Subject: Gait trainer for rehabilitation clinics

Dear design office,

We supply clinics that treat people after stroke and spinal injury. Two therapists now move a patient's legs by hand over a treadmill, and they tire within minutes. We need a robotic gait trainer: a treadmill, adjustable body weight relief, and a powered exoskeleton that moves both hips and knees. We expect to sell 40 a year. It is a premium product.

Patients weigh up to 135 kg, stand 1.55 to 1.80 m tall and measure 320 to 450 mm across the hips. They arrive in wheelchairs up to 650 mm wide, from behind, on a slope no steeper than 1 in 7. The machine lifts them to standing, through at least 500 mm. A therapist must be able to sit near either leg.

Relief must be adjustable from 10 to 80 kg, and may vary by no more than 50 N while the body rises and falls by 50 mm. Walking speed goes up to 2.5 km/h, on a surface at least 600 mm wide and 1.1 m long. Handrails must adjust from 900 to 1,000 mm above that surface, and each must bear a patient's full weight.

The room allows 3.9 m length with the slope, 1.8 m width without the operator's console, and 2.8 m height. The floor takes a machine of 1,200 kg. There is one 230 V socket, for 1,900 W. Our panel computer has a VESA 100 mount. IEC 60601-1 applies. If the power fails, staff must be able to lower the patient by hand.

The machine works indoors all day and is wiped with disinfectant. We have our own metalwork, machining and assembly shops, and regular suppliers for castings, mouldings, extrusions, printed parts, upholstery, electronics and coatings.

Kind regards

# The design

**What patient and room demand**

1. The rope load is 135 × 9.81 = 1,324 N. I reckon a limp leg as 15 kg at the calf. At 2.5 km/h I take a stride of 1.6 s, so the body bobs at 1.25 Hz.

2. The floor allows 1,200 kg, so base, column and door are welded steel. Most of the exoskeleton, which moves with the patient, is aluminium.

**Hanging the patient from one side**

3. A portal with two columns would put one of them in the therapist's way on the left. One column stands at the right rear, and a boom reaches 820 mm to the rope. The boom is an 80 × 120 × 8 tube: 1,324 × 820 / 92,000 = 12 MPa in its plain section. Four M12 screws hold the column to the base. Each side deck carries a padded seat.

**Relief that follows the body**

4. An 80 kg counterweight must be accelerated with the patient: 80 × 0.025 × (2π × 1.25)² = 123 N each way. That fails the 50 N limit.

5. Two tension springs pull a moving pulley down instead, at 7 N/mm together. Alone, they vary the rope's pull by 7 × 25 / 2 = 88 N over a 50 mm bob, which also fails. A bell crank with two more springs, set past dead centre, lifts the carriage by about 200 N at mid travel and 7 N more per mm of rise. That cancels the main rate. I estimate 37 N of variation over the whole travel, still to be tested.

6. A motorised screw shifts the springs' lower plate by 235 mm. The springs are then stretched by 41 to 276 mm. The rope's pull runs from (7 × 41 − 200) / 2 = 44 N to (7 × 276 − 200) / 2 = 866 N, or 4 to 88 kg.

7. The hoist drum needs 1,324 × 0.046 = 61 N·m for the patient, and about 65 N·m with spreader and harness. The self-locking worm motor gives 80 N·m and has a spring-applied brake. The 8 mm polyester rope bends on 11.5 diameters.

**A low deck and a short ramp**

8. The belt runs 170 mm above the floor. A ramp of 1 in 12 would make the machine 4.1 m long, so I take 1 in 8.

9. The belt is 670 wide on rollers 1,360 apart. A 7 N·m servo motor with a 4 to 1 belt gives 27 N·m at the roller, or 27 / 0.0465 = 580 N at the belt. The patient's friction on the waxed board is about 0.3 × 1,324 = 400 N.

**Clearing the way for the wheelchair**

10. An exoskeleton lifted overhead would have to clear a seated head at about 1.5 m. It is 1.15 m tall and would meet the boom, whose underside is at 2.38 m. So it hangs on a door that swings 120° away behind the column. A plunger finds the shut position, and a swing bolt then draws the door against a fixed arm without play.

11. The pelvis must float up and down. On a vertical slide with pads 350 mm apart, 38 kg at 650 mm from the door gives 690 N per pad, and about 140 N of friction at 0.1. A parallelogram with 430 mm links on 16 mm pins brings that down to about 5 N at the pins. A 1,050 N gas spring lifts with 340 to 390 N over the swing, before its force rises as it is pushed in, against about 373 N of weight.

**Driving hip and knee beside the body**

12. A motor on the hip axis would be 82 mm long before any reducer. With the hips set to 450 mm, the cover is only 60 mm from the handrail. The motor therefore lies in the leg's own plane, behind the hip and in front of the thigh above the knee, and turns the nut of a 12 × 4 ball screw through a 2 to 1 belt.

13. Steady screw force is 0.18 × 2 × 2π / 0.004 = 565 N, and 3,140 N at peak.

| Joint | Best lever | Steady / peak | At the ends of travel |
|---|---|---|---|
| Hip | 89 mm | 50 / 280 N·m | 68 mm back, 80 mm forward: 38 and 45 N·m steady |
| Knee | 51 mm | 29 / 160 N·m | 46 mm straight, 34 mm at 80°: 26 and 19 N·m steady |

A limp straight leg held 38° forward needs 147 × 0.6 × sin 38° = 54 N·m, before the exoskeleton's own weight. The hip passes through this on its peak torque but can't hold it for long. The screw runs at 250 mm/s, so the hip reaches 160°/s and the knee 280°/s. Screw (8.8 kN) and load cell (5 kN) exceed the peak.

14. The cuffs stand 135 mm beside the leg link and twist it. At the longest thigh and the hip's steady torque, that is 50 / 0.325 × 0.135 = 21 N·m. A slotted 25 × 3 thigh tube would turn by about 7° over its free 120 mm. The closed tube turns by 0.2°, so its length is set by a row of holes.

**Rails, stop and supply**

15. The handrails are 40 × 3 tube in S355, on posts that index every 25 mm. A red stop button sits on the right rail.

16. An isolation transformer feeds the treadmill and a 24 V supply, so column, door and legs carry only 24 V. Either contact of the stop button drops relays for legs, hoist and preload, and one safe-torque-off channel of the treadmill. A descender on the spreader bar, worked by a cord, lowers the patient without power.

17. The leg cables cross the door hinge and run under the lower beam, through the tower and along the links. They part at a socket on the column and at two couplers behind the pelvis.

**Making 40 a year**

- Base, door and post tubes: sawn, drilled and welded. Ends that a hand meets are broken by 0.3 mm.
- Column, hood, ramp and tower: laser-cut sheet and plate, folded where needed, welded and painted.
- Hip and knee cheeks, carriages and nut housings: milled aluminium, because their bearing seats need close bores.
- Leg sleeves: extruded, since a long square bore is hard to mill.
- Drive covers: printed in PA12. Forty of each shape don't pay for moulds.
- Axles, drum and sheaves: turned. Harness and straps: cut and sewn.
- Bought: motors, screws, bearings, gas spring, descender, buckles, panel computer.

**Assembly and service**

1. Weld the base and bolt on the column.
2. Build the treadmill deck on the bench, slip the endless belt over it, and lower it in. Fit its motor, the lower rail posts and the power supply.
3. Fit relief unit, hoist, boom and controller, then console and ramp.
4. Hang the door; add links, gas spring and pelvis frame.
5. Build each leg apart and bolt it to its carriage.
6. Lay the leg cables; close the covers; fit cuffs, rails, harness, panels, hood and seats.

The deck lifts out for a new belt. A key through the rear wall tensions it.

**Check against the brief**

- Room: length and height met, 3.50 m and 2.50 m. Width met while walking, about 1.55 m, but **missed** with the door open: the tower then swings out to about 2.15 m overall. Can the clinics spare that width while a patient comes and goes, or must the exoskeleton park elsewhere?
- Mass: about 1,000 kg, an estimate; to be weighed.
- Slope and wheelchair: met; 1 in 8, and 767 mm between the posts at their knob.
- Lift: met; 135 kg through 585 mm.
- Body sizes: lengths and hips met; thigh 350 to 470 mm, for about 0.245 × height = 380 to 441 mm, hip pads 290 to 510 mm apart. Girth is not shown: the cuffs are 140 mm wide inside at the thigh and 124 mm at the calf. Larger ones for a 135 kg patient must be worked out.
- Therapist near either leg: met; the seats' middles lie 0.62 m from the right leg and 0.72 m from the left.
- Relief range: 4 to 88 kg at the rope, but 80 kg at the patient is doubtful. Spreader and harness take about 9 kg, which leaves 79 kg; the carriage's weight gives some back. These parts must be weighed, and the screw's travel lengthened if the sum falls short.
- Relief variation: to be tested. It is read from the spring setting; the rope has no load cell.
- Speed and surface: met; 3.2 km/h, 670 × 1,274 mm.
- Rail height: met; 806 to 1,131 mm.
- Rail load: **missed**, worst on the bent tip. It lies 259 mm inboard of the rail's axis, so 135 kg there turn the rail with 343 N·m. The knob's 8.5 mm dog, 20 mm from the axis, then presses on the 3 mm wall with 17 kN, or about 670 MPa. At the foremost setting, the index hole ahead of the holder also sees about 380 MPa, above the 355 MPa yield. One setting further back, that hole lies inside the holder. The post's plain section sees 173 MPa of about 205, and more beside its keyway. The rail must therefore end where its bend begins. That takes away the turning load, and the shorter overhang brings the hole to 380 × 472 / 675 = 266 MPa and the post to 173 × 938 / 1,170 = 139 MPa, but the patient loses the grip in front. IEC 60601-1 also asks for a factor of 2.5 against breaking, and 266 × 2.5 = 665 MPa exceeds the 470 MPa of S355. So the tube needs a thicker wall or a still shorter reach as well. Proof loading must then confirm the whole rail, and the post beside its keyway.
- Power: met by calculation in steady walking; 840 W for 24 V and 520 W at the belt give about 1.6 kW with losses. With all four leg drives at their peak, 66 A at 24 V take it above 1,900 W for some tenths of a second. The controller must cap the legs' current to keep the total below that; what torque remains has to be tested.
- VESA 100: met; four holes, 100 × 100 mm.
- Manual lowering: to be tested.
- IEC 60601-1: **missed** by the rails' strength, as above; the rest is to be tested.
- All-day use and disinfectant: open. Before release, the leg motors' heating over a stride must be worked out, and paint, vinyl, printed covers and webbing tried with the clinics' agents.
- Cost: not costed.

Trade-offs: the leg joints have no brakes, so the rope must hold the patient. The parked exoskeleton passes the left rail holder by only about 14 mm, so a wide pelvis setting must be wound in before the door opens. A hand on the rail could be crushed there, so the left post must move 110 mm outwards, onto the middle of the side deck. With the hip pads wound in to 330 mm, that leaves 14 + 110 = 124 mm, and a hand needs 100; a wider setting could still trap it, so the door must carry a warning to wind in first, and an interlock that keeps it latched until then. The rail then lies further from the patient, whose grip there has to be tried.

None of these changes is in the model that follows yet. All but the current limit hold up its release, and so does your answer on the width. The current limit can follow before delivery.

design.py (build123d, millimetres) builds the pieces and their assembly, and ends with product, the parts list, where each made piece names the folder of its shop programs. Part 1 of 7:

FILE: design.py
"""Robotic gait trainer: treadmill, weight relief column, swing door and a driven hip and knee orthosis.

x is the patient's left; the patient walks toward -y; the hip axis lies over the origin.
"""

import math
from functools import cache

from build123d import *


# ---------------------------------------------------------------- sizes
EDGE_BREAK = 0.3  # on the cut edges that a hand meets, where the piece is too long to tumble

# Base and treadmill
SIDE_IN, SIDE_OUT, SIDE_WALL = 490, 610, 10
SIDE_MID, SIDE_W = (SIDE_IN + SIDE_OUT) / 2, SIDE_OUT - SIDE_IN
BASE_LOW, DECK_Z, PAN_T = 45, 245, 6
END_WALL_T, RAMP_T, KERB_T = 4, 5, 5
BASE_FRONT, BASE_REAR = -1100, 940
CROSS_YS, CROSS_TOP = (-420, -70, 280, 633), 146
FOOT_YS, FOOT_BOSS = (-1020, 870), 16
BELT_Z, BELT_W, BELT_T = 170, 670, 3
BOARD_T, BOARD_SPAN = 20, (-530, 690)
STRIP_X, STRIP_T, STRIP_SPAN, STRIP_SCREW_X = 342, 4, (-488, 792), 420
ROLLER_D, ROLLER_HALF, ROLLER_YS = 90, 340, (-600, 760)
ROLLER_CROWN, CROWN_HALF = 0.4, 130  # the rollers fall away toward their ends
TAKE_UP, AXLE_DROP, DECK_RAIL_END, DECK_RAIL_T = 15, 29, 16, 20
AXLE_D, AXLE_JOURNAL, ROLLER_SEAT, JACK_SCREW = 40, 25, ROLLER_HALF + 21, 80
DECK_RAIL_SPAN = (ROLLER_YS[0] - AXLE_JOURNAL / 2 - DECK_RAIL_END, ROLLER_YS[1] + TAKE_UP + 8)
FORK_ROOT = ROLLER_YS[1] - AXLE_JOURNAL / 2 - AXLE_DROP
DECK_SCREW_YS, REAR_TIE_Y = (-480, -70, 330, 700), 888
ROLLER_Z = BELT_Z - BELT_T - ROLLER_D / 2
TREAD_TEETH, TREAD_PITCH, TREAD_CENTRES, TREAD_BELT_X, TREAD_BELT_W = (20, 80), 5, 271, 359, 25
TREAD_MOTOR_FACE = 340
TREAD_MOTOR_FEET = [(x, y) for x in (-40, -200) for y in (-68, 68)]
TRANSFORMER_AT, SUPPLY_AT = (-60, -985), (-260, -765)
LIMITER_AT, LIMITER_FEET, MAIN_FUSE_AT = (-255, -1068), [(-61, 0), (61, 0)], (-134, -63.5, 24)
SUPPLY_FEET, SUPPLY_SCREWS = ([(x, y) for x in (-half, half) for y in (-45, 45)] for half in (120, 158))
SUPPLY_PLATE_T, BOSS_D, BOSS_H = 3, 25, 20
INLET_AT, EARTH_AT, BOND_AT, HOOD_STUD_AT = (-380, 120), (-300, -1010), (330, -1030), (130, -1030)
HOOD_T = 4
HOOD_PATH = [(-480, 174.5), (-705, DECK_Z - HOOD_T / 2), (BASE_FRONT + 1, DECK_Z - HOOD_T / 2)]
HOOD_SCREW_YS, RAMP_SCREW_Y, LEDGE_X = (-790, -1030), 880, SIDE_IN - 15
HOOD_BEAM, HOOD_RIB_XS, HOOD_REST_T = ((-748, -708), (DECK_Z - HOOD_T - 60, DECK_Z - HOOD_T)), range(-300, 301, 150), 6
DECK_HALF = LEDGE_X - DECK_RAIL_T / 2
RAMP_PATH = [(794, 164.5), (1100, 164.5), (2390, 3.5)]  # its edge guards the belt's nip, 4.5 off
RIB_XS = (-420, 0, 420)
LOOM_IN, LOOM_OUT, LOOM_HOLE = (-945, 85), (170, 160), 28  # the supply's holes in the right side tube

# Seats and cushions
SEAT, CUSHION, PAD_BOARD, VINYL = (300, 225, 49), (146, 230, 45), 12, 1.5
SEAT_X, SEAT_Z, SEAT_YS = 485, 298, {-1: -492, 1: -612}
SEAT_SCREWS = [(x, y) for x in (-100, 80) for y in (-70, 70)]
SEAT_BOLTS = [(-60, 180), (60, 180)]
CUSHION_SCREWS = [(-40, 0), (40, 0)]

# Handrails
POST_X, POST_Y, POST_D, POST_SPAN, POST_FOOT_TOP = 440, CROSS_YS[-1], 80, (CROSS_TOP + 6, 712), 232
POST_BOLTS, POST_SCREWS, POST_DOWELS = ([(x, -y), (x, y)] for x, y in ((LEDGE_X - POST_X, 47), (-58, 26), (-80, 26)))  # x outward
POST_LOCK_Z, POST_FIX_Z, POST_TURN = 697, 200, 45  # the knobs point to the rear left
POST_CAP_SCREWS, POST_KEY_Z = [(-50, z) for z in (645, 672, 699)], 658
POST_KEYWAY, POST_KEYWAY_FLOOR = 10.04, 21  # for a key DIN 6885, 10 x 8
POST_STEPS, RAIL_STEPS = range(-50, 276, 25), range(-50, 101, 50)
INNER_POST_D, INNER_POST_WALL, INNER_POST_SPAN = 50, 7, (555, 1175)
RAIL_BORE, SADDLE_YS = 40.4, (317, 480)
POST_TICKS = range(745, 1140, 10)
HOLDER_FRONT, HOLDER_REAR, HOLDER_KNOB_Y, HOOK_AT = 200, 665, SADDLE_YS[0], (330, 1228)
RAIL_D, RAIL_Z, RAIL_REAR = 40, 1231, 600
RAIL_STRAIGHT, RAIL_BEND, RAIL_R, RAIL_TIP, RAIL_ROLL = 805, 67, 80, 332, 47

# Column, in its own frame: x across the face with the scale, y into the depth
COLUMN_AT, COLUMN_TURN = (-750, 155), -45
COL_W, COL_D, COL_WALL = 180, 280, 5
COL_TOP = 2368
FLANGE_T, FLANGE_BOLTS = 15, [(y, z) for y in (200, 380) for z in (78, 125)]
FOOT_REACH = (-SIDE_OUT - FLANGE_T - COLUMN_AT[0]) * math.sqrt(2)
COLUMN_FOOT_AT = (-120, 70)
SLOT_X, SLOTS = -135, [(1116, 1404), (1493, 1634)]
SCALE_TOP, SCALE_PITCH, SCALE_TICKS = 1378, 13.6, 18  # 0 to 85 kg
EYELETS, PENDANT_AT = [(-80, 1637), (-35, 1610), (-56, 1286)], (-46, 1194)
SCREEN_LEAD_AT, BUTTON_AT, USB_AT, FOOT_LEAD_AT = (-82, 827), (-80, 749), (-88, 709), (-100, 174)
COLUMN_PLUG_AT, FOOT_SCREW_AT = (-100, 1104), (-112, 196)
DOOR_SOCKET_AT = (200, 290)  # in the wall that faces the door's hinge
PANEL_SPANS = {"lower": (250, 962), "upper": (988, 1962), "top": (1976, COL_TOP - 12)}
PANEL_SCREW_ZS = {"lower": (275, 610, 935), "upper": (1015, 1480, 1945), "top": (2000, COL_TOP - 38), "divider": (975,)}
PANEL_SCREW_YS = (21, 259)
CONTROLLER_AT, CONTROLLER = (140, 470), (180, 210)
CONTROLLER_HOLES = [(x, y) for x in (-84, 0, 84) for y in (-99, 99)] + [(-74, 22), (84, 6)]
CONTROLLER_PLUGS = {  # kind, place on the board, nets
    "J1": ("M5 terminal", (-12, -94), ["+24V"]),
    "J2": ("XT60", (77, -83), ["GND", "RIGHT_24V"]),
    "J3": ("XT60", (77, -51), ["GND", "LEFT_24V"]),
    "J4": ("JST VH 2", (50, 60), ["HOIST_A", "HOIST_B"]),
    "J5": ("JST VH 2", (10, 48), ["PRELOAD_A", "PRELOAD_B"]),
    "J6": ("JST XH 4", (-80, -82), ["AUX", "STOP_1", "AUX", "STOP_2"]),
    "J7": ("JST PH 3", (-80, -52), ["GND", "KEYS_1", "KEYS_2"]),
    "J8": ("JST XH 5", (-44, -92), ["BELT_A", "BELT_B", "STO_1", "STO_2", "GND"]),
    "J9": ("JST XH 7", (-80, 40), ["AUX", "GND", "SCREEN_A", "SCREEN_B"]),
    "J10": ("JST XH 2", (-68, 88), ["BUTTON", "GND"]),
    "J11": ("JST XH 3", (-64, -94), ["AUX", "DOOR", "GND"]),
    "J12": ("JST XH 6", (-18, 88), ["AUX", "ROPE_LOW", "GND", "AUX", "ROPE_HIGH", "GND"]),
    "J13": ("JST PH 2", (82, -26), ["LEG_A", "LEG_B"]),
    "J14": ("JST PH 2", (82, -8), ["LEG_A", "LEG_B"]),
    "J15": ("JST VH 3", (56, 91), ["LIFT_24V", "BRAKE"]),
    "J16": ("JST PH 6", (20, 88), ["+5V", "GND", "HOIST_A_FREE", "HOIST_B_FREE", "HOIST_PLACE"]),
    "J17": ("JST PH 5", (-44, 88), ["+5V", "GND", "PRELOAD_A_FREE", "PRELOAD_B_FREE", "PRELOAD_PLACE"]),
    "J18": ("M5 terminal", (-31, -94), ["GND"]),
}

# Weight relief
UNIT_X, UNIT_Y = -120, 140
GUIDE_D, GUIDE_OFF, SPRING_OFF = 16, 88, 48
LOWER_SHELF_Z, UPPER_SHELF_Z, SHELF_T = 721, 1920, 15
CARRIAGE_Z, PRELOAD_Z, SPRING_PLATE_T = 1565, 918, 20
RELIEF_TRAVEL, PRELOAD_RANGE = 35, (-155, 80)
ANCHOR_H = 22
SLEEVE_TOP, SLEEVE_BUSH_ZS, BUFFER_H = 100, (6, 84), 16
COLLAR_ZS = {(joint, end): z + end + room for joint, z, ends, rooms in (
    ("preload", PRELOAD_Z, PRELOAD_RANGE, (-21, 21)),
    ("relief", CARRIAGE_Z, (-RELIEF_TRAVEL, RELIEF_TRAVEL), (-SPRING_PLATE_T / 2 - BUFFER_H - 6, SLEEVE_TOP + BUFFER_H + 6))) for end, room in zip(ends, rooms)}
TRAVEL_SENSORS = [(190, CARRIAGE_Z + z) for z in (-RELIEF_TRAVEL - 7, RELIEF_TRAVEL + 7)]
MAIN_SPRING = dict(wire=6, outer=45, active_coils=63, free_length=462, fitted_length=CARRIAGE_Z - PRELOAD_Z - SPRING_PLATE_T - 2 * ANCHOR_H)
CRANK_PIN_Y, CRANK_BOSS, CRANK_ARM, CRANK_DROP, SWING_ROD = 110, (25, 51), 90, 120, 290
SPRING_PIN_RISE, SPRING_PIN_HALF, HOOK_SEAT, CRANK_LEAD = 25, 28.5, 7.6, 40
EVEN_SPRING = dict(wire=3.2, outer=23, active_coils=70, free_length=270, fitted_length=math.hypot(CRANK_LEAD, SWING_ROD + SPRING_PIN_RISE + CRANK_DROP) + 2 * HOOK_SEAT)
POINTER_AT, POINTER_RISES, POINTER_ARM = (SLOT_X - UNIT_X, -103), (18, 371), 28
ROPE_D, SHEAVE_R, SHEAVE_RISE = 8, 46, 75  # braided polyester, 15 kN, which asks for a bend of 8 diameters and has 11.5
SHEAVE_HALF, PULLEY_CHEEK_X = 11, 17.5
ROPE_GROOVE = (2 * SHEAVE_R - ROPE_D, ROPE_D / 2 + 0.5, ROPE_D / 2)  # root diameter, half width and corner radius
DRUM_R, DRUM_Y, DRUM_Z, DRUM_HUB, DRUM_SCREW_Z = SHEAVE_R, 160, 2000, 50, 11
DRUM_NOSE = 24  # bears on the inner ring of a bearing 6004; the keyway runs out through it
HOIST_BOX, HOIST_TOP = 52, 60
HOIST_FACE, HOIST_FEET = -70, [(x, y) for x in (20, 44) for y in (-22, 22)]
HOIST_SHAFT_D, DRUM_KEYWAY, DRUM_BEARING_X, DRUM_BEARING_FEET = 20, 6.05, -88, [(-88, y) for y in (-32, 32)]
PRELOAD_FEET = [(x, y) for x in (-25, 25) for y in (-25, 25)]
SHELF_HOLES, MOUNT_H = [(-55, 80), (-50, 246)], 4.5
BOOM_BOLTS = [(-155, 150), (-155, 255), (-25, 255), (-25, 26), (-80, 26)]
FAIRLEAD_D, FAIRLEAD_T, FAIRLEAD_SCREWS = 26, 8, [(0, -22), (0, 22)]
BOOM_NOSE, LIMIT_SWITCH_X, LIMIT_TRAVEL, LIMIT_LEAD_AT = 70, 24, 5, (85, -19)  # along the boom
HANG_AT, HOIST_RANGE, PATIENT_KG = (0, 20), (-205, 520), 135  # rope paid out: 135 up and 450 down, and the 70 that the moving pulley takes each way
LEG_KG = 15  # that patient's limp leg, reckoned at the calf cuff
DRUM_RANGE = [int(-math.degrees(length / DRUM_R)) for length in HOIST_RANGE[::-1]]

# Console
CONSOLE_PIVOT, CONSOLE_Z = (-251, 40), 565  # in the column's frame
TRAY, TRAY_T, TRAY_AT, TRAY_TURN = (320, 260, 76), 2, (-984, -127, 824), -21
ARM_LENGTH, UPRIGHT_SLOT = 290, [(0, -20, z) for z in (688, 716)]
CONSOLE_STOP_R, CONSOLE_STOP_D = 32, 24
SCREEN, SCREEN_TILT, SCREEN_AT = (316, 270, 24), 25, (0, 128, 160)  # in the tray's frame
VESA = [(x, y) for x in (-50, 50) for y in (-50, 50)]  # VESA 100
SCREEN_SCREWS = [(x, 10) for x in (-145, -60, 60, 145)]

# Door and parallelogram
HINGE_AT, DOOR_ANGLE, DOOR_SWING = (-770, 595), 24, 120  # the hinge, behind the column
OUTRIGGER_END, OUTRIGGER_SPAN = -90, (-65, 135)  # from the hinge
HINGE_D, JOURNAL_D, HINGE_BOLTS = 60, 59.9, [(x, y) for x in (-60, 60) for y in (-28, 28)]
STILE, STILE_SPAN, STILE_PLATE = 120, (590, 1200), 15
HINGE_TOP, TIE_BRIDGE_AT = STILE_SPAN[1] + 6.5, (110, 350)  # angle and height
LATCH_R, LATCH_TRAVEL, STOP_R, LATCH_EAR, QUADRANT_T = 88, 12, 96, 36, 15
DOOR_SENSOR_R, QUADRANT_TOP = LATCH_R + 6, STILE_SPAN[0] - 5  # the switch sees the latch pin, and only in the shut door's hole
CLAMP_AT, CLAMP_Z, CLAMP_SWING, CLAMP_TURNS, DOOR_LUG_T = (220, -40), QUADRANT_TOP - 22.5, 60, 540, 15  # the swing bolt's pivot
BEAM, BEAM_ZS = 70, (663, 1128)
TOWER_W, TOWER_FRONT, TOWER_D, TOWER_T, TOWER_SPAN = 180, 798, 162, 5, (547, 1345)
LINK, LINK_ZS, LINK_ANGLE, LINK_RANGE = 430, (890, 1240), 10, (-25, 65)
LUG_IN, LUG_OUT, LUG_TOP = 31.2, 39.2, 100
PIVOT_DEPTH = 32
PIVOT_Y = TOWER_FRONT + PIVOT_DEPTH
GAS_X, GAS_FOOT, GAS_ARM = 59, (750, 874), 150
PARKING_HOLE, PARKING_TRAVEL = (-92, -8), 8  # in the upper link
HANDLE_ZS = (1010, 1150)
APRON_SCREWS, APRON_EARS, APRON_TOP = [(0, 590), (0, 770)], (-44, 73), 920  # the left ear, beside the gas spring
LID_SCREW_YS, LID_SCREW_DROP = (50, 108), 24
TOWER_LOOM_IN, TOWER_LOOM_OUT = (132, 605), (0, 1110)
HATCH_ZS, HATCH_SCREWS = (660, 1090), [(x, z) for x in (-62, 62) for z in (-72, 72)]
HOLDER_Y = PIVOT_Y - LINK * math.cos(math.radians(LINK_ANGLE))
HOLDER_ZS = [z + LINK * math.sin(math.radians(LINK_ANGLE)) for z in LINK_ZS]
WEB_Y, WEB_SCREW_ZS, HOOK_Y, HOOK_ZS, HOLDER_LOCK_Z = 355, (1005, 1130, 1260), 343, (1070, 1170), 1200
HOLDER_CHEEK_T = 8
COUPLER_AT = (62, 365, 998)  # where each leg's lead plugs into the door's loom

# Pelvis frame
FRAME_Y, CROSS_BORE, CROSS_TUBE_D, CROSS_TUBE_ZS, SPINDLE_AT = 315, 25, 24.9, (1030, 1250), (18, 1214)
END_PLATE_X, CARRIAGE_T, CARRIAGE_SPACER = 274, 70, 25
SPACER_BACK = FRAME_Y - 24  # the carriage spacer passes in front of the end plate at a wide pelvis
HIP_PAD_T, WIDTH_RANGE = 25, (-20, 90)  # 290 to 510 between the hip pads
BACK_PAD_Y, BACK_PAD_Z, BACK_PAD_T = 196, 1375, 8
PAD_DEPTH_RANGE, PAD_HEIGHT_RANGE, PAD_KNOB_Y, PAD_PIN_Y = (-60, 10), (-20, 40), -62, -45

# Legs, each in its own frame: x across, y rearward, z up the limb
HIP_X, HIP_Z = 240, 1135
THIGH, THIGH_RANGE = 440, (350, 470)
SHANK, SHANK_RANGE = 400, (300, 400)
HIP_RANGE, KNEE_RANGE = (-22, 38), (0, 80)
POSE = {-1: dict(hip=-15, knee=2, lifter=13), 1: dict(hip=17, knee=3, lifter=0)}
HIP_EYE, HIP_TRUNNION = (23, -86), (134, -75)  # lever of 89
KNEE_EYE, KNEE_TRUNNION = (-48, 17), (-60, 120)  # lever of 51
CHEEK_T, HIP_GAP, KNEE_GAP, HEAD_W = 10, 53, 33, 30
HIP_POSTS, HIP_MOUNTS = [(44, 6), (160, 24), (150, -118)], [(72, 17), (126, 10)]
HIP_BOLTS = [(268, 20), (268, -108), (246, -108)]
HIP_SHELL_SCREWS, HIP_STRAP_AT = [(105, 8), (112, -104)], (128, 16)
CAP_SCREWS, AXLE_FLAT = [(0, 21), (0, -21)], 6.5
JOINT_SEAT, NUT_SEAT, NEEDLE_SEAT = 31.98, 41.98, 13.98  # N7, for bearings 6002 and 6201, 6004 and HK1010
HEAD_END, HEAD_PIN_ZS, HEAD_SCREW_ZS = -115, (-127, -145), (-30, -56)
HEAD_PIN_BORE = 4.98  # for 5 mm dowels, drilled and reamed through tube and spigot together
THIGH_TUBE, THIGH_TUBE_END = 25, -320
HEAD_SPIGOT = 18.7  # enters the stock tube's bore of 19 +-0.15
SLEEVE_Y, SLEEVE_SPAN = (-28, 22), (50, 235)
KNEE_BOLTS = [(-21, 62), (-21, 92), (-21, 148)]
KNEE_SHELL_SCREWS, KNEE_BOSS_AT = [(-40, 120)], (-40, 156)
THIGH_PLUNGER_Z, THIGH_STOP_Z = 218, 172
THIGH_PIN_Y, THIGH_PIN_Z = -16.5, THIGH_STOP_Z - THIGH_RANGE[1] - 5  # the tip of a dowel in the tube, which meets the stop screw at the longest thigh
THIGH_GROOVE_W, THIGH_GROOVE_FLOOR = 6, THIGH_PIN_Y - 0.5  # that dowel's way along the sleeve
SHANK_Y, SHANK_SPAN, SHANK_MITRE = (-22, 20), (-206, 15), 15
SHANK_BAR, SHANK_BAR_SPAN = 20, (-342, -150)
SHANK_PLUNGER_Z, SHANK_STOP_Z = -192, -170
LEVER_SCREW_ZS, LIFTER_SCREW_ZS = (-28, -62), (-84, -124)
INDEX_PITCH = 10
# cuff: its rod's height on the link, the link's rear face, inner radius, width of the band
CUFFS = {"Thigh": (110, SLEEVE_Y[1], 70, 70), "Calf": (-135, SHANK_Y[1], 62, 76), "Ankle": (-323, SHANK_BAR / 2, 52, 76)}
LIMB_X, BAND_T, BAND_WRAP = 135, 4, 250
HOOP_T, HOOP_W, HOOP_SCREW_ANGLES, HOOP_STANDOFF = 6, 40, (74, 106), 20
HOOP_RISES = {"Thigh": 35, "Calf": 0, "Ankle": 0}  # the thigh's rod lies below its hoop, clear of the hip cover at the shortest thigh
HOOP_CLAMPS = {"Thigh": "Thigh hoop clamp", "Calf": "Hoop clamp", "Ankle": "Ankle hoop clamp"}
CUFF_STRAP_T, CUFF_STRAP_W = 1.5, 58
CUFF_ROD_WALL, CUFF_KEYWAY, CUFF_KEY_FLOORS = 4, 4.04, (5.5, 9.8)  # for keys DIN 6885, 4 x 4
CUFF_ROD_D, CUFF_ROD_X, CUFF_ROD_LEG, CUFF_ROD_R, CUFF_ROD_ARM = 16, 30, 100, 32, 197
LIFTER_BAR, LIFTER_OFF = (-150, -72), 46
LIFTER_STRAP, LIFTER_DROP, SWIVEL_EYE = 250, 452, 15
BUCKLE_DROP, BUCKLE_PITCH, BUCKLE_BAR, LIFTER_TAIL = 48, 16, 4.2, 110
LIFTER_SPRING = dict(wire=2.5, outer=25, active_coils=16, free_length=88, fitted_length=104)  # a pair lifts the forefoot with 60 N
HIP_BOARD_AT, KNEE_BOARD_AT = (218, -24), (-90, 20)
DRIVE_BOARD, DRIVE_BOARD_HOLES = (84, 58), [(x, y) for x in (-38, 38) for y in (-25, 25)]
DRIVE_PLUGS = {
    "J1": ("XT60", (-3, 0), ["GND", "+24V"]),
    "J2": ("JST VH 3", (-14, 4), ["KNEE_24V", None, "GND"]),
    "J3": ("XT30", (8, 0), ["MOTOR_A", "MOTOR_B"]),
    "J4": ("JST PH 3", (-36, 7), ["+5V", "WIPER", "GND"]),
    "J5": ("JST PH 4", (-36, -7), ["+5V", "CELL_P", "CELL_N", "GND"]),
    "J6": ("JST XH 2", (-24, -4), ["LEG_A", "LEG_B"]),
    "J7": ("JST PH 5", (-29.5, -20), ["+5V", "COUNT_A", "COUNT_B", "GND"]),
    "J8": ("JST PH 2", (-25, 7), ["LEG_A", "LEG_B"]),
}

# Drive covers: outlines as (y, z, corner radius)
SHELL_HALF, SHELL_WALL = 50, 2.5
HIP_SHELL = [(-62, 44, 48), (120, 62, 400), (291, 52, 50), (291, -150, 42), (84, -150, 30), (70, -84, 10), (-62, -78, 72)]
KNEE_SHELL = [(-125, 326, 36), (-162, 135, 560), (-134, -57, 52), (36, -57, 44), (36, 40, 90), (0, 115, 120), (-4, 216, 40)]
SEAM_SCREW_ZS, KNEE_LEAD_AT, HIP_LEAD_Y = (226, 18), (-112, 287), 205
CUFF_NOTCH = [(0, -17, 0), (42, -17, 1), (42, 10, 10), (0, 10, 0)]  # (x, z from the thigh cuff's rod, radius)

# Ball screw actuator, in its own frame: z along the screw toward its eye, y toward the motor
SCREW_D, SCREW_LEAD, SCREW_LENGTH = 12, 4, 180
EYE_REACH, SENSOR_LENGTH = 24, 24
HOUSING, HOUSING_HALF = 52, 18
LEG_TEETH, LEG_PITCH, LEG_CENTRES, LEG_BELT_Z = (20, 40), 3, 47, -27
MOTOR_SCREWS = [(16 * math.cos(math.radians(a)), LEG_CENTRES + 16 * math.sin(math.radians(a))) for a in (0, 90, 180)]
MOTOR_SLIDE, ENCODER_END = 0.8, 82
BELL_SCREWS = [(-20, -20), (20, -20)]

# Harness, about the rope's line
VEST, VEST_CHAMFER, VEST_SPAN, VEST_T = (170, 122), 70, (1200, 1410), 4
BELT_ZS, BELT_WIDTH = (1264, 1326, 1384), 38
PELVIS_BELT_Z, HIP_BUCKLE_Y, GROIN_BUCKLE_DROP, ADJUSTER_Z = 1210, -62, 96, 1436
STRAP_PLANE = (VEST[0] + VEST[1] - VEST_CHAMFER) / math.sqrt(2) - VEST_T / 2 - 1
STRAP_FOOT = (VEST[0] - VEST[1]) / math.sqrt(2)
HOOK_PLANE, HOOK_ALONG, HOOK_SPAN = STRAP_PLANE + 5.1, 105, (1872, 1962)
SPREADER_Z, SPREADER_T, SPREADER_PAD_T = 2070, 12, 28
DESCENDER_Z, DESCENDER_H, RELEASE_PIVOT, RELEASE_TIP = SPREADER_Z - 12, 96, (-6, 48), (-52, 84)
POUCH_SPAN = (40, 160)

X, Y, Z = Vector(1, 0, 0), Vector(0, 1, 0), Vector(0, 0, 1)
CUT = Mode.SUBTRACT


# ---------------------------------------------------------------- features shared by the pieces
def polar(radius, angle):
    return radius * math.cos(math.radians(angle)), radius * math.sin(math.radians(angle))


def both(half):
    return -half, half


def outline(corners):
    """A face through corners (p, q), or (p, q, radius) where they are rounded."""
    points, stations = [Vector(c[0], c[1]) for c in corners], []
    for k, (corner, here) in enumerate(zip(corners, points)):
        if len(corner) < 3 or not corner[2]:
            stations.append((here, None, here))
            continue
        back, on = (points[k - 1] - here).normalized(), (points[(k + 1) % len(points)] - here).normalized()
        half = math.acos(back.dot(on)) / 2
        run, rise = corner[2] / math.tan(half), corner[2] / math.sin(half) - corner[2]
        stations.append((here + back * run, here + (back + on).normalized() * rise, here + on * run))
    edges = []
    for (first, middle, last), following in zip(stations, stations[1:] + stations[:1]):
        if middle is not None:
            edges.append(Edge.make_three_point_arc(first, middle, last))
        if (following[0] - last).length > 1e-5:
            edges.append(Edge.make_line(last, following[0]))
    return Face(Wire(edges))


def rectangle(p, q, radius=0):
    return [(p[0], q[0], radius), (p[1], q[0], radius), (p[1], q[1], radius), (p[0], q[1], radius)]


def shifted(corners, by, closed=True):
    """The same line of corners, moved to its left; radii follow."""
    points, moved = [Vector(c[0], c[1]) for c in corners], []
    for k, (corner, here) in enumerate(zip(corners, points)):
        into, out = here - points[k - 1], points[(k + 1) % len(points)] - here
        if not closed and k in (0, len(points) - 1):
            into = out = out if k == 0 else into
        into, out = into.normalized(), out.normalized()
        spot = here + Z.cross(into + out) * (by / (1 + into.dot(out)))
        radius = corner[2] - by * math.copysign(1, into.cross(out).Z) if len(corner) > 2 and corner[2] else 0
        moved.append((spot.X, spot.Y, radius))
    return moved


def across(axis, level):
    return {"X": Plane.YZ.offset(level), "Y": Plane.XZ.offset(-level), "Z": Plane.XY.offset(level)}[axis]


def raised(face, axis, span, mode):
    extrude(across(axis, min(span)) * face, abs(span[1] - span[0]), dir={"X": X, "Y": Y, "Z": Z}[axis], mode=mode)


def plate(axis, corners, span, mode=Mode.ADD):
    """An outline in the other two coordinates, extruded along the axis over the span."""
    raised(outline(corners), axis, span, mode)


def block(x, y, z, mode=Mode.ADD):
    plate("Z", rectangle(sorted(x), sorted(y)), z, mode)


def rounds(axis, diameter, span, spots=((0, 0),), mode=Mode.ADD):
    with BuildSketch(mode=Mode.PRIVATE) as circles, Locations(*spots):
        Circle(diameter / 2)
    raised(circles.sketch, axis, span, mode)


def holes(axis, diameter, span, spots=((0, 0),)):
    rounds(axis, diameter, span, spots, CUT)


def radial_holes(diameter, radii, spots):
    """Holes toward the z axis at (angle, z)."""
    with Locations(*[at(*polar(sum(radii) / 2, turn), z, (*polar(1, turn), 0), Z) for turn, z in spots]):
        Cylinder(diameter / 2, radii[1] - radii[0], mode=CUT)


def hexagon(flats, span, mode=Mode.ADD):
    plate("Z", [polar(flats / math.sqrt(3), 60 * k) for k in range(6)], span, mode)


def turned(*profile):
    """A body of revolution about z through (diameter, z), or (diameter, z, corner radius)."""
    revolve(Plane.XZ * outline([(p[0] / 2, *p[1:]) for p in profile]), Axis.Z)


def ring(outer, bore, span):
    turned((bore, span[0]), (outer, span[0]), (outer, span[1]), (bore, span[1]))


def box_tube(axis, p, q, wall, radius, span):
    plate(axis, rectangle(p, q, radius), span)
    plate(axis, shifted(rectangle(p, q, radius), wall), span, CUT)


def folded(axis, path, thickness, radius, span):
    """Sheet that follows a centre line, with this inside radius at every bend."""
    line = [path[0], *((p[0], p[1], (p[2] if len(p) > 2 else radius) + thickness / 2) for p in path[1:-1]), path[-1]]
    plate(axis, shifted(line, thickness / 2, False) + shifted(line, -thickness / 2, False)[::-1], span)


def break_edges(thickness, size):
    """Chamfers both sides of a sheet's outline, windows and holes; at size 0 the sheet stays as the laser leaves it."""
    def is_across(edge):
        return edge.geom_type == GeomType.LINE and abs(edge.length - thickness) < 1e-4
    if size:
        cuts = faces().filter_by(lambda face: sum(map(is_across, face.edges())) == 2)
        mouths = [edge for edge in edges().filter_by(GeomType.CIRCLE) if edge.is_closed]
        chamfer([edge for face in cuts for edge in face.edges() if not is_across(edge)] + mouths, size)


def break_rims(axis):
    """Chamfers the sawn ends of a tube, outside and inside; they are filed at the bench."""
    first, *_, last = faces().filter_by(axis).sort_by(axis)
    chamfer(first.edges() + last.edges(), EDGE_BREAK)


def bent_rod(diameter, first, bend, radius, last, wall=0):
    """Rod or tube that starts at the origin along z, and bends toward x."""
    start, middle, end = (Vector(radius, first) + Vector(polar(radius, 180 - turn)) for turn in (0, bend / 2, bend))
    path = Wire([Edge.make_line((0, 0), start), Edge.make_three_point_arc(start, middle, end), Edge.make_line(end, end + Vector(polar(last, 90 - bend)))])
    bore = [Wire.make_circle(diameter / 2 - wall)] if wall else []
    sweep(Face(Wire.make_circle(diameter / 2), bore), Plane.XZ * path)


def belt_loop(radii, centres, thickness, width, middle=0):
    """An endless belt round a wheel at the origin and one further along y."""
    lean = math.degrees(math.asin((radii[0] - radii[1]) / centres))
    for grow, mode in ((thickness, Mode.ADD), (0, CUT)):
        near = [Vector(polar(radii[0] + grow, a)) for a in (180 - lean, 270, lean)]
        far = [Vector(polar(radii[1] + grow, a)) + Y * centres for a in (lean, 90, 180 - lean)]
        edges = [Edge.make_three_point_arc(*near), Edge.make_line(near[2], far[0]), Edge.make_three_point_arc(*far), Edge.make_line(far[2], near[0])]
        raised(Face(Wire(edges)), "Z", (middle - width / 2, middle + width / 2), mode)


def pitch_diameter(teeth, pitch):
    return teeth * pitch / math.pi


def flanged_pulley(diameter, bore, width):
    """A toothed pulley, drawn plain at its pitch diameter"""
    rim, half = diameter + 4, width / 2
    turned((bore, -half - 1), (rim, -half - 1), (rim, -half), (diameter, -half), (diameter, half), (rim, half), (rim, half + 1), (bore, half + 1))


def at(x, y, z, up=Z, right=None):
    """A place whose z axis points along up."""
    up = Vector(up)
    return Location(Plane((x, y, z), x_dir=right if right is not None else Y if abs(up.X) > 0.99 else X, z_dir=up))


def point(frame, *p):
    return (frame * Pos(*p)).position


def direction(frame, way):
    return point(frame, *way) - frame.position


SUPPLY = Pos(*SUPPLY_AT, BASE_LOW + SUPPLY_PLATE_T)
COLUMN = Pos(*COLUMN_AT) * Rot(0, 0, COLUMN_TURN)
RISER = point(COLUMN, UNIT_X, UNIT_Y - SHEAVE_R, 0)
BOOM_REACH = (Vector(HANG_AT) - RISER).length
BOOM = at(RISER.X, RISER.Y, COL_TOP + 72, right=Vector(HANG_AT) - RISER)
LIMIT_LEAD_HOLE = tuple(point(COLUMN.inverse() * BOOM, *LIMIT_LEAD_AT, 0))[:2]  # in the column's frame


# ---------------------------------------------------------------- base and treadmill
def side_tube(side):
    """The raised side deck; x is measured from its middle."""
    box_tube("Y", both(SIDE_W / 2), (BASE_LOW, DECK_Z), SIDE_WALL, 15, (BASE_FRONT, BASE_REAR))
    break_rims(Axis.Y)
    holes("Z", 18, (BASE_LOW, BASE_LOW + SIDE_WALL), [(side * 15, y) for y in FOOT_YS])
    holes("X", 8, (0, side * SIDE_W), [(SEAT_YS[side] + y, z) for y, z in SEAT_BOLTS])


@cache
def make_left_side_tube():
    with BuildPart() as piece:
        side_tube(1)
    return piece.part


@cache
def make_right_side_tube():
    with BuildPart() as piece:
        side_tube(-1)
        holes("X", BOSS_D + 0.25, (-SIDE_W, 0), FLANGE_BOLTS)
        holes("X", LOOM_HOLE, (0, SIDE_W), [LOOM_IN])
        holes("X", LOOM_HOLE, (0, -SIDE_W), [LOOM_OUT])
    return piece.part


@cache
def make_loom_grommet():
    with BuildPart() as piece:
        turned((22, -SIDE_WALL - 3), (LOOM_HOLE - 1, -SIDE_WALL - 3), (LOOM_HOLE + 2, -SIDE_WALL), (LOOM_HOLE, -SIDE_WALL), (LOOM_HOLE, 0), (36, 0), (34, 3), (22, 3))
    return piece.part


def cross_member():
    box_tube("X", both(50), (-60, 0), 8, 12, both(DECK_HALF))


@cache
def make_cross_member():
    with BuildPart() as piece:
        cross_member()
        holes("Z", 8, (-8, 0), [(x, 0) for x in both(STRIP_SCREW_X)])
    return piece.part


@cache
def make_post_member():
    with BuildPart() as piece:
        cross_member()
        for diameter, spots in ((8, POST_SCREWS), (7.98, POST_DOWELS)):
            holes("Z", diameter, (-8, 0), [(x, y) for out, y in spots for x in both(POST_X + out)])
    return piece.part


@cache
def make_rear_tie():
    with BuildPart() as piece:
        box_tube("X", both(40), (0, 60), 8, 12, both(SIDE_IN))
    return piece.part


@cache
def make_post_block():
    with BuildPart() as piece:
        plate("Z", rectangle((-92, SIDE_IN - 1 - POST_X), both(60), 6), (0, BOARD_T))  # the post's base plate, bolted and dowelled to the deck
        for diameter, spots in ((POST_D + 0.4, [(0, 0)]), (11, POST_BOLTS), (9, POST_SCREWS), (8.02, POST_DOWELS)):
            holes("Z", diameter, (0, BOARD_T), spots)
    return piece.part


@cache
def make_foot_boss():
    with BuildPart() as piece:
        ring(40, 16, (-FOOT_BOSS, 0))
    return piece.part


@cache
def make_screw_boss():
    with BuildPart() as piece:
        turned((12, -BOSS_H), (BOSS_D, -BOSS_H), (BOSS_D, -4), (BOSS_D - 8, 0), (12, 0))  # the chamfer takes a weld that is dressed flush
    return piece.part


@cache
def make_floor_pan(edge=EDGE_BREAK):
    with BuildPart() as piece:
        block(both(SIDE_IN + 40), (BASE_FRONT, BASE_REAR), (-PAN_T, 0))
        holes("Z", 6, (-PAN_T, 0), [EARTH_AT, BOND_AT] + [(TREAD_MOTOR_FACE + x, ROLLER_YS[0] - TREAD_CENTRES + y) for x, y in TREAD_MOTOR_FEET])
        holes("Z", 13.5, (-PAN_T, 0), [TRANSFORMER_AT])
        holes("Z", 4, (-PAN_T, 0), [(LIMITER_AT[0] + x, LIMITER_AT[1] + y) for x, y in LIMITER_FEET])
        for diameter, spots in ((9, SUPPLY_FEET), (5, SUPPLY_SCREWS)):
            holes("Z", diameter, (-PAN_T, 0), [(SUPPLY_AT[0] + x, SUPPLY_AT[1] + y) for x, y in spots])
        break_edges(PAN_T, edge)
    return piece.part


@cache
def make_rear_wall():
    with BuildPart() as piece:
        block(both(SIDE_IN - 1), (-END_WALL_T, 0), (BASE_LOW, RAMP_PATH[0][1] - 4))  # keeps fingers from the rollers
        vents((65, 140))
        holes("Y", 11, (-END_WALL_T, 0), [(x, ROLLER_Z) for x in both(LEDGE_X)])  # for the key that tensions and tracks the belt
    return piece.part


def vents(span):
    for x in range(-200, 201, 25):
        plate("Y", rectangle((x - 3, x + 3), span, 3), (-END_WALL_T, 0), CUT)


@cache
def make_front_wall(edge=EDGE_BREAK):
    with BuildPart() as piece:
        plate("Y", rectangle(both(SIDE_OUT), (BASE_LOW - PAN_T, DECK_Z), 15), (-END_WALL_T, 0))
        x, z = INLET_AT
        plate("Y", rectangle((x - 16, x + 16), (z - 30, z + 30), 2), (-END_WALL_T, 0), CUT)  # for an IEC 60320 C14 inlet module
        holes("Y", 3, (-END_WALL_T, 0), [(x - 21, z), (x + 21, z)])
        vents((90, 200))
        break_edges(END_WALL_T, edge)
    return piece.part


@cache
def make_side_tube_cap():
    with BuildPart() as piece:
        plate("Y", rectangle(both(SIDE_W / 2 - 4), (BASE_LOW + 4, DECK_Z - 4), 11), (0, 4))
    return piece.part


@cache
def make_ledge():
    with BuildPart() as piece:
        block(both(15), both(40), (-25, 0))
        holes("Z", 6, (-25, 0))
    return piece.part


@cache
def make_deck_rail():
    with BuildPart() as piece:
        low, (front, rear), half = CROSS_TOP - 60, DECK_RAIL_SPAN, AXLE_JOURNAL / 2 + 0.2
        (under, over), mouth = (ROLLER_Z + z for z in both(half)), ROLLER_YS[0] + AXLE_DROP
        ends = [(rear - 40, low, 10), (rear, low + 12, 4), (rear, CROSS_TOP, 6), (front, CROSS_TOP, 6), (front, low + 12, 4), (front + 20, low, 10)]
        plate("X", ends, both(DECK_RAIL_T / 2))  # shorter than the belt's loop, which slides over it
        seat = front + DECK_RAIL_END
        plate("X", [(seat, under, 3), (seat, over, 3), (mouth - half, over, 3), (mouth - half, CROSS_TOP), (mouth + half, CROSS_TOP), (mouth + half, under, 6)], both(DECK_RAIL_T), CUT)
        holes("Y", 9, (front, seat), [(0, ROLLER_Z)])
        plate("X", rectangle((FORK_ROOT, rear + 10), (under, over), 3), both(DECK_RAIL_T), CUT)  # the idler's fork
        holes("Z", 6.6, (low, CROSS_TOP), [(0, y) for y in DECK_SCREW_YS])
        holes("Z", 10, (CROSS_TOP - 22, CROSS_TOP), [(0, POST_Y + y) for _, y in POST_BOLTS])
    return piece.part


@cache
def make_running_board():
    with BuildPart() as piece:
        half = [(DECK_HALF, BOARD_SPAN[0]), (DECK_HALF, POST_Y - 66), (STRIP_X + 1, POST_Y - 66), (STRIP_X + 1, BOARD_SPAN[1])]
        plate("Z", [(x, y, 10) for x, y in half] + [(-x, y, 10) for x, y in half[::-1]], (0, BOARD_T))  # phenolic faced and waxed
        holes("Z", 9, (0, BOARD_T), [(x, y) for x in both(STRIP_SCREW_X) for y in CROSS_YS[:-1]])
    return piece.part


@cache
def make_deck_strip(edge=EDGE_BREAK):
    with BuildPart() as piece:
        plate("Z", rectangle((STRIP_X, SIDE_IN - 1), STRIP_SPAN, 3), both(STRIP_T / 2))
        holes("Z", 9, both(STRIP_T / 2), [(STRIP_SCREW_X, y) for y in CROSS_YS[:-1]])
        for diameter, spots in ((POST_D + 4, [(0, 0)]), (18.5, POST_BOLTS), (15, POST_SCREWS)):
            holes("Z", diameter, both(STRIP_T / 2), [(POST_X + x, POST_Y + y) for x, y in spots])
        break_edges(STRIP_T, edge)
    return piece.part


@cache
def make_roller_tube():
    with BuildPart() as piece:
        half = [(ROLLER_D, CROWN_HALF), (ROLLER_D - 2 * ROLLER_CROWN, ROLLER_HALF - 10), (ROLLER_D - 16, ROLLER_HALF - 10)]
        turned(*[(d, -z) for d, z in half[::-1]], *half)
    return piece.part


@cache
def make_roller_hub():
    with BuildPart() as piece:
        rim = ROLLER_D - 2 * ROLLER_CROWN
        turned((44, -25), (72, -25), (73.8, -24), (73.8, -10), (rim, -10), (rim, 0), (70.06, 0), (70.06, 35), (68, 36), (53, 36), (51.98, 35.5), (51.98, 21), (44, 21))
    return piece.part


@cache
def make_roller_axle():
    with BuildPart() as piece:
        seat, tip = ROLLER_SEAT - 0.2, DECK_HALF + DECK_RAIL_T
        half = [(AXLE_D, seat - 8), (32, seat - 4), (32, seat), (AXLE_JOURNAL, seat), (AXLE_JOURNAL, tip - 1), (AXLE_JOURNAL - 2, tip), (0, tip)]
        turned(*[(d, -z) for d, z in half[::-1]], *half)  # stiff between the bearings, so that they run square
        holes("X", 8, both(13), [(0, z) for z in both(LEDGE_X)])
    return piece.part


@cache
def make_roller_spacer():
    with BuildPart() as piece:
        ring(30, 26, (0, DECK_HALF - ROLLER_HALF - 36.2))
    return piece.part


@cache
def make_running_belt():
    with BuildPart() as piece:
        belt_loop((ROLLER_D / 2, ROLLER_D / 2), ROLLER_YS[1] - ROLLER_YS[0], BELT_T, BELT_W)
    return piece.part


@cache
def make_roller_pulley():
    with BuildPart() as piece:
        flanged_pulley(pitch_diameter(TREAD_TEETH[1], TREAD_PITCH), 70, TREAD_BELT_W + 2)
    return piece.part


@cache
def make_treadmill_pinion():
    with BuildPart() as piece:
        flanged_pulley(pitch_diameter(TREAD_TEETH[0], TREAD_PITCH), 13.97, TREAD_BELT_W + 2)
        block(both(2.5), (0, 9.3), both(15), CUT)
    return piece.part


@cache
def make_treadmill_drive_belt():
    with BuildPart() as piece:
        belt_loop([pitch_diameter(n, TREAD_PITCH) / 2 for n in TREAD_TEETH], TREAD_CENTRES, 1.6, TREAD_BELT_W)
    return piece.part


@cache
def make_treadmill_motor():
    with BuildPart() as piece:
        rounds("X", 116, (-240, 0))
        low = BASE_LOW - ROLLER_Z
        block((-220, -20), both(40), (low, -35))
        block((-220, -20), both(90), (low, low + 10))
        block((-230, -100), both(42), (35, 88))
        for x, y in TREAD_MOTOR_FEET:  # the motor slides to tension its belt
            plate("Z", rectangle((x - 3.3, x + 3.3), (y - 17, y + 9), 3.3), (low, low + 10), CUT)
        holes("X", 14.1, (-60, 0))
    return piece.part


@cache
def make_treadmill_rotor():
    with BuildPart() as piece:
        rounds("X", 14, (-59.9, 38))
        block((6, 31), both(2.5), (0, 9))
    return piece.part


@cache
def make_transformer():
    with BuildPart() as piece:
        turned((13, 0), (210, 0, 10), (210, 95, 25), (13, 95))
    return piece.part


@cache
def make_power_supply():
    with BuildPart() as piece:
        block(both(147.5), both(63.5), (0, 41))
        holes("Z", 4, (0, 7), SUPPLY_FEET)
        x, y, z = MAIN_FUSE_AT
        holes("Y", 6, (y, y + 10), [(x, z)])  # the plus terminal
    return piece.part


@cache
def make_supply_plate():
    with BuildPart() as piece:
        plate("Z", rectangle(both(168), both(60), 6), (-SUPPLY_PLATE_T, 0))  # lifts out with the supply
        holes("Z", 4.5, (-SUPPLY_PLATE_T, 0), SUPPLY_FEET)
        holes("Z", 5.5, (-SUPPLY_PLATE_T, 0), SUPPLY_SCREWS)
    return piece.part


@cache
def make_inrush_limiter():
    with BuildPart() as piece:
        block(both(55), both(21), (0, 28))
        block(both(67), both(21), (0, 3))
        holes("Z", 4.5, (0, 3), LIMITER_FEET)
    return piece.part


@cache
def make_main_fuse():
    with BuildPart() as piece:
        plate("Z", rectangle(both(10), both(14), 2), (0, 22))
        rounds("Z", 6, (-8, 0))
    return piece.part


@cache
def make_mains_inlet():
    with BuildPart() as piece:
        block(both(15.5), (0, 60), both(29.5))
        plate("Y", rectangle(both(26), both(34), 4), (-3, 0))
        block(both(12), (-3, 15), (-24, -6), CUT)
        block(both(10), (-7, -3), (8, 22))
        holes("Y", 3.4, (-3, 0), [(-21, 0), (21, 0)])
    return piece.part


@cache
def make_earth_stud():
    with BuildPart() as piece:
        hexagon(13, (0, 8))
        rounds("Z", 6, (-6, 20))
    return piece.part


@cache
def make_hood_stud():
    with BuildPart() as piece:
        hexagon(13, (0, 8))
        rounds("Z", 6, (0, 20))
    return piece.part


@cache
def make_levelling_foot():
    with BuildPart() as piece:
        turned((0, 0), (70, 0), (70, 8), (26, 20), (16, 20), (16, 75), (0, 75))
    return piece.part


@cache
def make_hood(edge=EDGE_BREAK):
    with BuildPart() as piece:
        folded("X", HOOD_PATH, HOOD_T, 6, both(SIDE_IN - 1))
        holes("Z", 6.6, (DECK_Z - HOOD_T, DECK_Z), hood_screws())
        break_edges(HOOD_T, edge)
    return piece.part


@cache
def make_hood_beam():
    with BuildPart() as piece:
        box_tube("X", *HOOD_BEAM, 3, 6, both(LEDGE_X - HOOD_REST_T / 2))
    return piece.part


def hood_underside(front, rear):
    lip, fold, _ = shifted(HOOD_PATH, HOOD_T / 2, False)
    return [(front, fold[1]), (*fold[:2], 6), (rear, lip[1] + (rear - lip[0]) * (fold[1] - lip[1]) / (fold[0] - lip[0]))]


@cache
def make_hood_rib():
    with BuildPart() as piece:
        (_, face), (low, _) = HOOD_BEAM
        plate("X", [(face, low), *hood_underside(face, -500), (-500, BELT_Z + 5.5), (-560, BELT_Z + 5.5)], both(2.5))
    return piece.part


@cache
def make_hood_rest():
    with BuildPart() as piece:
        (front, _), (low, _) = HOOD_BEAM
        foot = [(-497, CROSS_TOP, 3), (-550, CROSS_TOP, 3), (-585, low - 4, 20), (front, low - 4, 3)]
        plate("X", [*hood_underside(front, -497), *foot], both(HOOD_REST_T / 2))  # stands on the deck rail, so that a foot on the lip can't press it onto the belt
    return piece.part


def hood_screws():
    return [(x, y) for x in both(LEDGE_X) for y in HOOD_SCREW_YS] + [(0, BASE_FRONT + 15)]


@cache
def make_ramp(edge=EDGE_BREAK):
    with BuildPart() as piece:
        folded("X", RAMP_PATH, RAMP_T, 6, both(SIDE_IN - 2))
        for x in both(LEDGE_X):  # slots: the ramp follows the idler as the belt is tensioned
            plate("Z", rectangle((x - 3.3, x + 3.3), (RAMP_SCREW_Y - TAKE_UP - 4, RAMP_SCREW_Y + 14), 3.3), (150, BELT_Z), CUT)
        break_edges(RAMP_T, edge)
    return piece.part


@cache
def make_ramp_rib():
    with BuildPart() as piece:
        _, knee, tip = shifted(RAMP_PATH, -RAMP_T / 2, False)
        end = tip[0] - 70
        plate("X", [(BASE_REAR + 15, 0), (end, 0), (end, tip[1] + 70 * (knee[1] - tip[1]) / (tip[0] - knee[0])), (*knee[:2], 6), (BASE_REAR + 15, knee[1])], both(4))
    return piece.part

@cache
def make_ramp_kerb(edge=EDGE_BREAK):
    with BuildPart() as piece:
        _, knee, tip = RAMP_PATH
        plate("X", [(knee[0], knee[1] - RAMP_T / 2), (tip[0], tip[1] - RAMP_T / 2), (tip[0] - 60, tip[1] + 50, 40), (knee[0] + 30, knee[1] + 39, 25)], both(KERB_T / 2))
        break_edges(KERB_T, edge)
    return piece.part


@cache
def make_ramp_mat():
    with BuildPart() as piece:
        folded("X", [p[:2] for p in shifted(RAMP_PATH, 4, False)], 3, 11, both(LEDGE_X - 15))
    return piece.part


# ---------------------------------------------------------------- seats and cushions
def pad_plan(size, inset):
    return shifted(rectangle(both(size[0] / 2), both(size[1] / 2), 16), inset)


def pad_body(size, inset, low, mode=Mode.ADD):
    """The upholstered shape, with its rounded top edge."""
    body = Solid.extrude(Pos(0, 0, low) * outline(pad_plan(size, inset)), Z * (size[2] - inset - low))
    add(body.fillet(VINYL + 8 - inset, body.edges().group_by(Axis.Z)[-1]), mode=mode)


def pad_block(size):
    """What a cover is drawn over."""
    with BuildPart() as piece:
        pad_body(size, VINYL, -6)
    return piece.part


@cache
def make_seat_bracket():
    with BuildPart() as piece:
        leg = SIDE_OUT + 4 - SEAT_X
        folded("Y", [(-135, -4), (leg, -4), (leg, 150 - SEAT_Z)], 8, 10, both(102))
        holes("Z", 4.5, (-8, 0), SEAT_SCREWS)
        holes("X", 9, (leg - 4, leg + 4), [(y, z - SEAT_Z) for y, z in SEAT_BOLTS])
    return piece.part


@cache
def make_seat_board():
    with BuildPart() as piece:
        plate("Z", pad_plan(SEAT, VINYL), (0, PAD_BOARD))
        holes("Z", 3, (0, PAD_BOARD), SEAT_SCREWS)
    return piece.part


@cache
def make_seat_foam():
    with BuildPart() as piece:
        pad_body(SEAT, VINYL, PAD_BOARD)
    return piece.part


@cache
def make_seat_cover():
    with BuildPart() as piece:
        pad_body(SEAT, 0, 0)
        pad_body(SEAT, VINYL, -1, CUT)
    return piece.part


@cache
def make_cushion_board():
    with BuildPart() as piece:
        plate("Z", pad_plan(CUSHION, VINYL), (0, PAD_BOARD))
        holes("Z", 3, (0, PAD_BOARD), CUSHION_SCREWS)
    return piece.part


@cache
def make_cushion_foam():
    with BuildPart() as piece:
        pad_body(CUSHION, VINYL, PAD_BOARD)
    return piece.part


@cache
def make_cushion_cover():
    with BuildPart() as piece:
        pad_body(CUSHION, 0, 0)
        pad_body(CUSHION, VINYL, -1, CUT)
    return piece.part


# ---------------------------------------------------------------- handrails
@cache
def make_post_foot():
    with BuildPart() as piece:
        top, bore = POST_FOOT_TOP - BELT_Z, POST_D + 0.4
        turned((bore + 3, 0), (88, 0), (88, top - 2), (84, top), (bore, top), (bore, 1.5))  # a collar over the post's weld and the strip's hole
        holes("Y", 4.5, (0, 44), [(0, POST_FIX_Z - BELT_Z)])
    return piece.part


@cache
def make_post_tube():
    with BuildPart() as piece:
        ring(POST_D, POST_D - 8, POST_SPAN)
        radial_holes(9, (20, POST_D), POST_CAP_SCREWS)
        radial_holes(4, (20, POST_D), [(90 - POST_TURN, POST_FIX_Z)])
        holes("X", 21, (0, POST_D), [(0, POST_LOCK_Z)])
    return piece.part


@cache
def make_post_cap():
    with BuildPart() as piece:
        turned((50.6, -80), (69.6, -80), (71.6, -79), (71.6, 0), (POST_D, 0), (POST_D, 19), (POST_D - 2, 20), (56, 20), (54.97, 19.5), (54.97, 0), (50.6, 0))
        block((0, POST_KEYWAY_FLOOR + 8.25), both(POST_KEYWAY / 2), (-80, 20), CUT)
        holes("X", 20, (0, 40), [(0, POST_LOCK_Z - POST_SPAN[1])])
        radial_holes(8, (20, 40), [(turn, z - POST_SPAN[1]) for turn, z in POST_CAP_SCREWS])
    return piece.part


@cache
def make_post_key():
    with BuildPart() as piece:
        block((0, 8), both(5), both(22.5))
    return piece.part


@cache
def make_post_bush():
    with BuildPart() as piece:
        ring(55, INNER_POST_D + 0.12, (0, 20))
    return piece.part


def post_keyway():
    return [(-INNER_POST_D / 2, 0, z) for z in (INNER_POST_SPAN[0] - 1, POST_LOCK_Z + POST_STEPS[-1] + 5)]


@cache
def make_inner_post():
    with BuildPart() as piece:
        low, half = INNER_POST_SPAN[0], POST_KEYWAY / 2
        ring(INNER_POST_D, INNER_POST_D - 2 * INNER_POST_WALL, INNER_POST_SPAN)
        with Locations(*[(INNER_POST_D / 2, 0, z) for z in POST_TICKS]):
            Box(0.6, 12, 1.5, mode=CUT)
        (_, _, start), (_, _, finish) = post_keyway()
        plate("X", rectangle(both(half), (start - half, finish + half), half), (-INNER_POST_D, -POST_KEYWAY_FLOOR), CUT)
        holes("X", 8.2, (-INNER_POST_D, 0), [(0, POST_LOCK_Z + z) for z in POST_STEPS])  # the knob's sprung pin enters one of them
        holes("Y", 5.98, both(INNER_POST_D), [(0, low + 14)])
    return piece.part


@cache
def make_post_guide():
    with BuildPart() as piece:
        spigot = INNER_POST_D - 2 * INNER_POST_WALL - 0.3
        turned((0, -20), (69.6, -20), (71.6, -19), (71.6, -1), (69.6, 0), (spigot, 0), (spigot, 27), (spigot - 2, 28), (0, 28))  # runs in the outer tube
        holes("Y", 6, both(spigot), [(0, 14)])
    return piece.part


@cache
def make_holder_socket():
    with BuildPart() as piece:
        turned((51.2, 0), (58, 0), (58, 28), (50.2, 28), (50.2, 0.5))
    return piece.part


@cache
def make_rail_holder():
    with BuildPart() as piece:
        box_tube("Y", both(30), (0, 80), 4, 6, (HOLDER_FRONT, HOLDER_REAR))
        break_rims(Axis.Y)
        holes("Z", 13, (0, 4), [(0, HOLDER_KNOB_Y)])
        holes("Z", 8, (0, 4), [(x, y) for x in both(17) for y in SADDLE_YS])  # plug welds for the saddles
        holes("X", 4, (-30, -26), [(HOOK_AT[0], HOOK_AT[1] - INNER_POST_SPAN[1])])
    return piece.part


@cache
def make_rail_saddle():
    with BuildPart() as piece:
        level = RAIL_Z - INNER_POST_SPAN[1]
        plate("Y", rectangle(both(25.5), (4, level + 6), 3), both(10))
        holes("Y", RAIL_BORE, both(10), [(0, level)])
        holes("Z", 12, (4, level))
    return piece.part


@cache
def make_holder_nose():
    with BuildPart() as piece:
        plate("Y", [(-29, 1, 12), (29, 1, 12), (29, 85, 20), (-29, 85, 20)], (-8, 0))
        holes("Y", RAIL_BORE, (-8, 0), [(0, RAIL_Z - INNER_POST_SPAN[1])])
    return piece.part


@cache
def make_holder_cap():
    with BuildPart() as piece:
        plate("Y", rectangle(both(29), (1, 79), 5), (0, 4))
    return piece.part


@cache
def make_handrail():
    with BuildPart() as piece:
        bent_rod(RAIL_D, RAIL_STRAIGHT, RAIL_BEND, RAIL_R, RAIL_TIP, wall=3)
        for d, z, turn in rail_holes():
            with Locations(at(*polar(RAIL_D / 2, turn), z, (*polar(1, turn), 0), Z)):
                Cylinder(d / 2, 16, mode=CUT)
    return piece.part


def rail_holes():
    """A row for the left rail and one for the right; the star knob's dog enters one of them"""
    return [(8.7, RAIL_REAR - HOLDER_KNOB_Y - step, 180 + turn) for step in RAIL_STEPS for turn in both(RAIL_ROLL)]


@cache
def make_rail_plug():
    with BuildPart() as piece:
        turned((0, -14), (34, -14), (34, 0), (RAIL_D, 0), (RAIL_D, 4, 3), (0, 4))
    return piece.part


@cache
def make_lead_hook():
    with BuildPart() as piece:
        plate("X", [(-9, 9, 4), (-9, -44, 22), (84, -44, 22), (84, -4, 4), (72, -4, 4), (72, -32, 10), (9, -32, 10), (9, 9, 4)], (-4, 0))
        holes("X", 4.5, (-4, 0))
    return piece.part


@cache
def make_stop_clamp():
    with BuildPart() as piece:
        plate("Y", [(-32, -27, 16), (27, -27, 16), (27, 32, 4), (-32, 32, 4)], both(14))
        holes("Y", RAIL_D + 0.4, both(14))
        holes("X", 6, (-32, 0))
        holes("Z", 8, (0, 32))
    return piece.part


@cache
def make_stop_box():
    with BuildPart() as piece:
        plate("Z", rectangle(both(24), both(38), 4), (0, 42))
        rounds("Z", 8, (-10, 0))
    return piece.part


@cache
def make_stop_button():
    with BuildPart() as piece:
        turned((0, 42), (20, 42), (20, 50), (32, 52), (32, 66, 3), (0, 66))
    return piece.part


@cache
def make_star_knob():
    with BuildPart() as piece:
        star_knob(12, 40)  # its shoulder presses the rail up against the holder
        rounds("Z", 8.5, (-46, -40))
    return piece.part


@cache
def make_post_knob():
    with BuildPart() as piece:
        star_knob(20, 22)  # screwed home, its sleeve presses on the post
        rounds("Z", 26, (0, 8))
        turned((0, -29), (7, -29), (8, -28.5), (8, -22), (0, -22))
    return piece.part


@cache
def make_short_star_knob():
    with BuildPart() as piece:
        star_knob(8, 25)
    return piece.part


def star_knob(d, length):
    turned((0, -length), (d, -length), (d, 0), (18, 0), (18, 12), (0, 12))
    star_grip()


def star_grip():
    plate("Z", [(*polar(14 if k % 2 else 32, 36 * k), 5) for k in range(10)], (12, 24))


# ---------------------------------------------------------------- column and boom
def column_room():
    """The plan inside the column's walls."""
    return [(COL_WALL - COL_W, COL_WALL, 15), (-COL_WALL, COL_WALL), (-COL_WALL, COL_D - COL_WALL), (COL_WALL - COL_W, COL_D - COL_WALL, 15)]


def panel_screws(*names):
    return [(y, z) for name in names for z in PANEL_SCREW_ZS[name] for y in PANEL_SCREW_YS]


def guide_spots():
    return [(UNIT_X, UNIT_Y + y) for y in both(GUIDE_OFF)]


def sensor_screws():
    return [(y + off, z) for y, z in TRAVEL_SENSORS for off in both(11)]
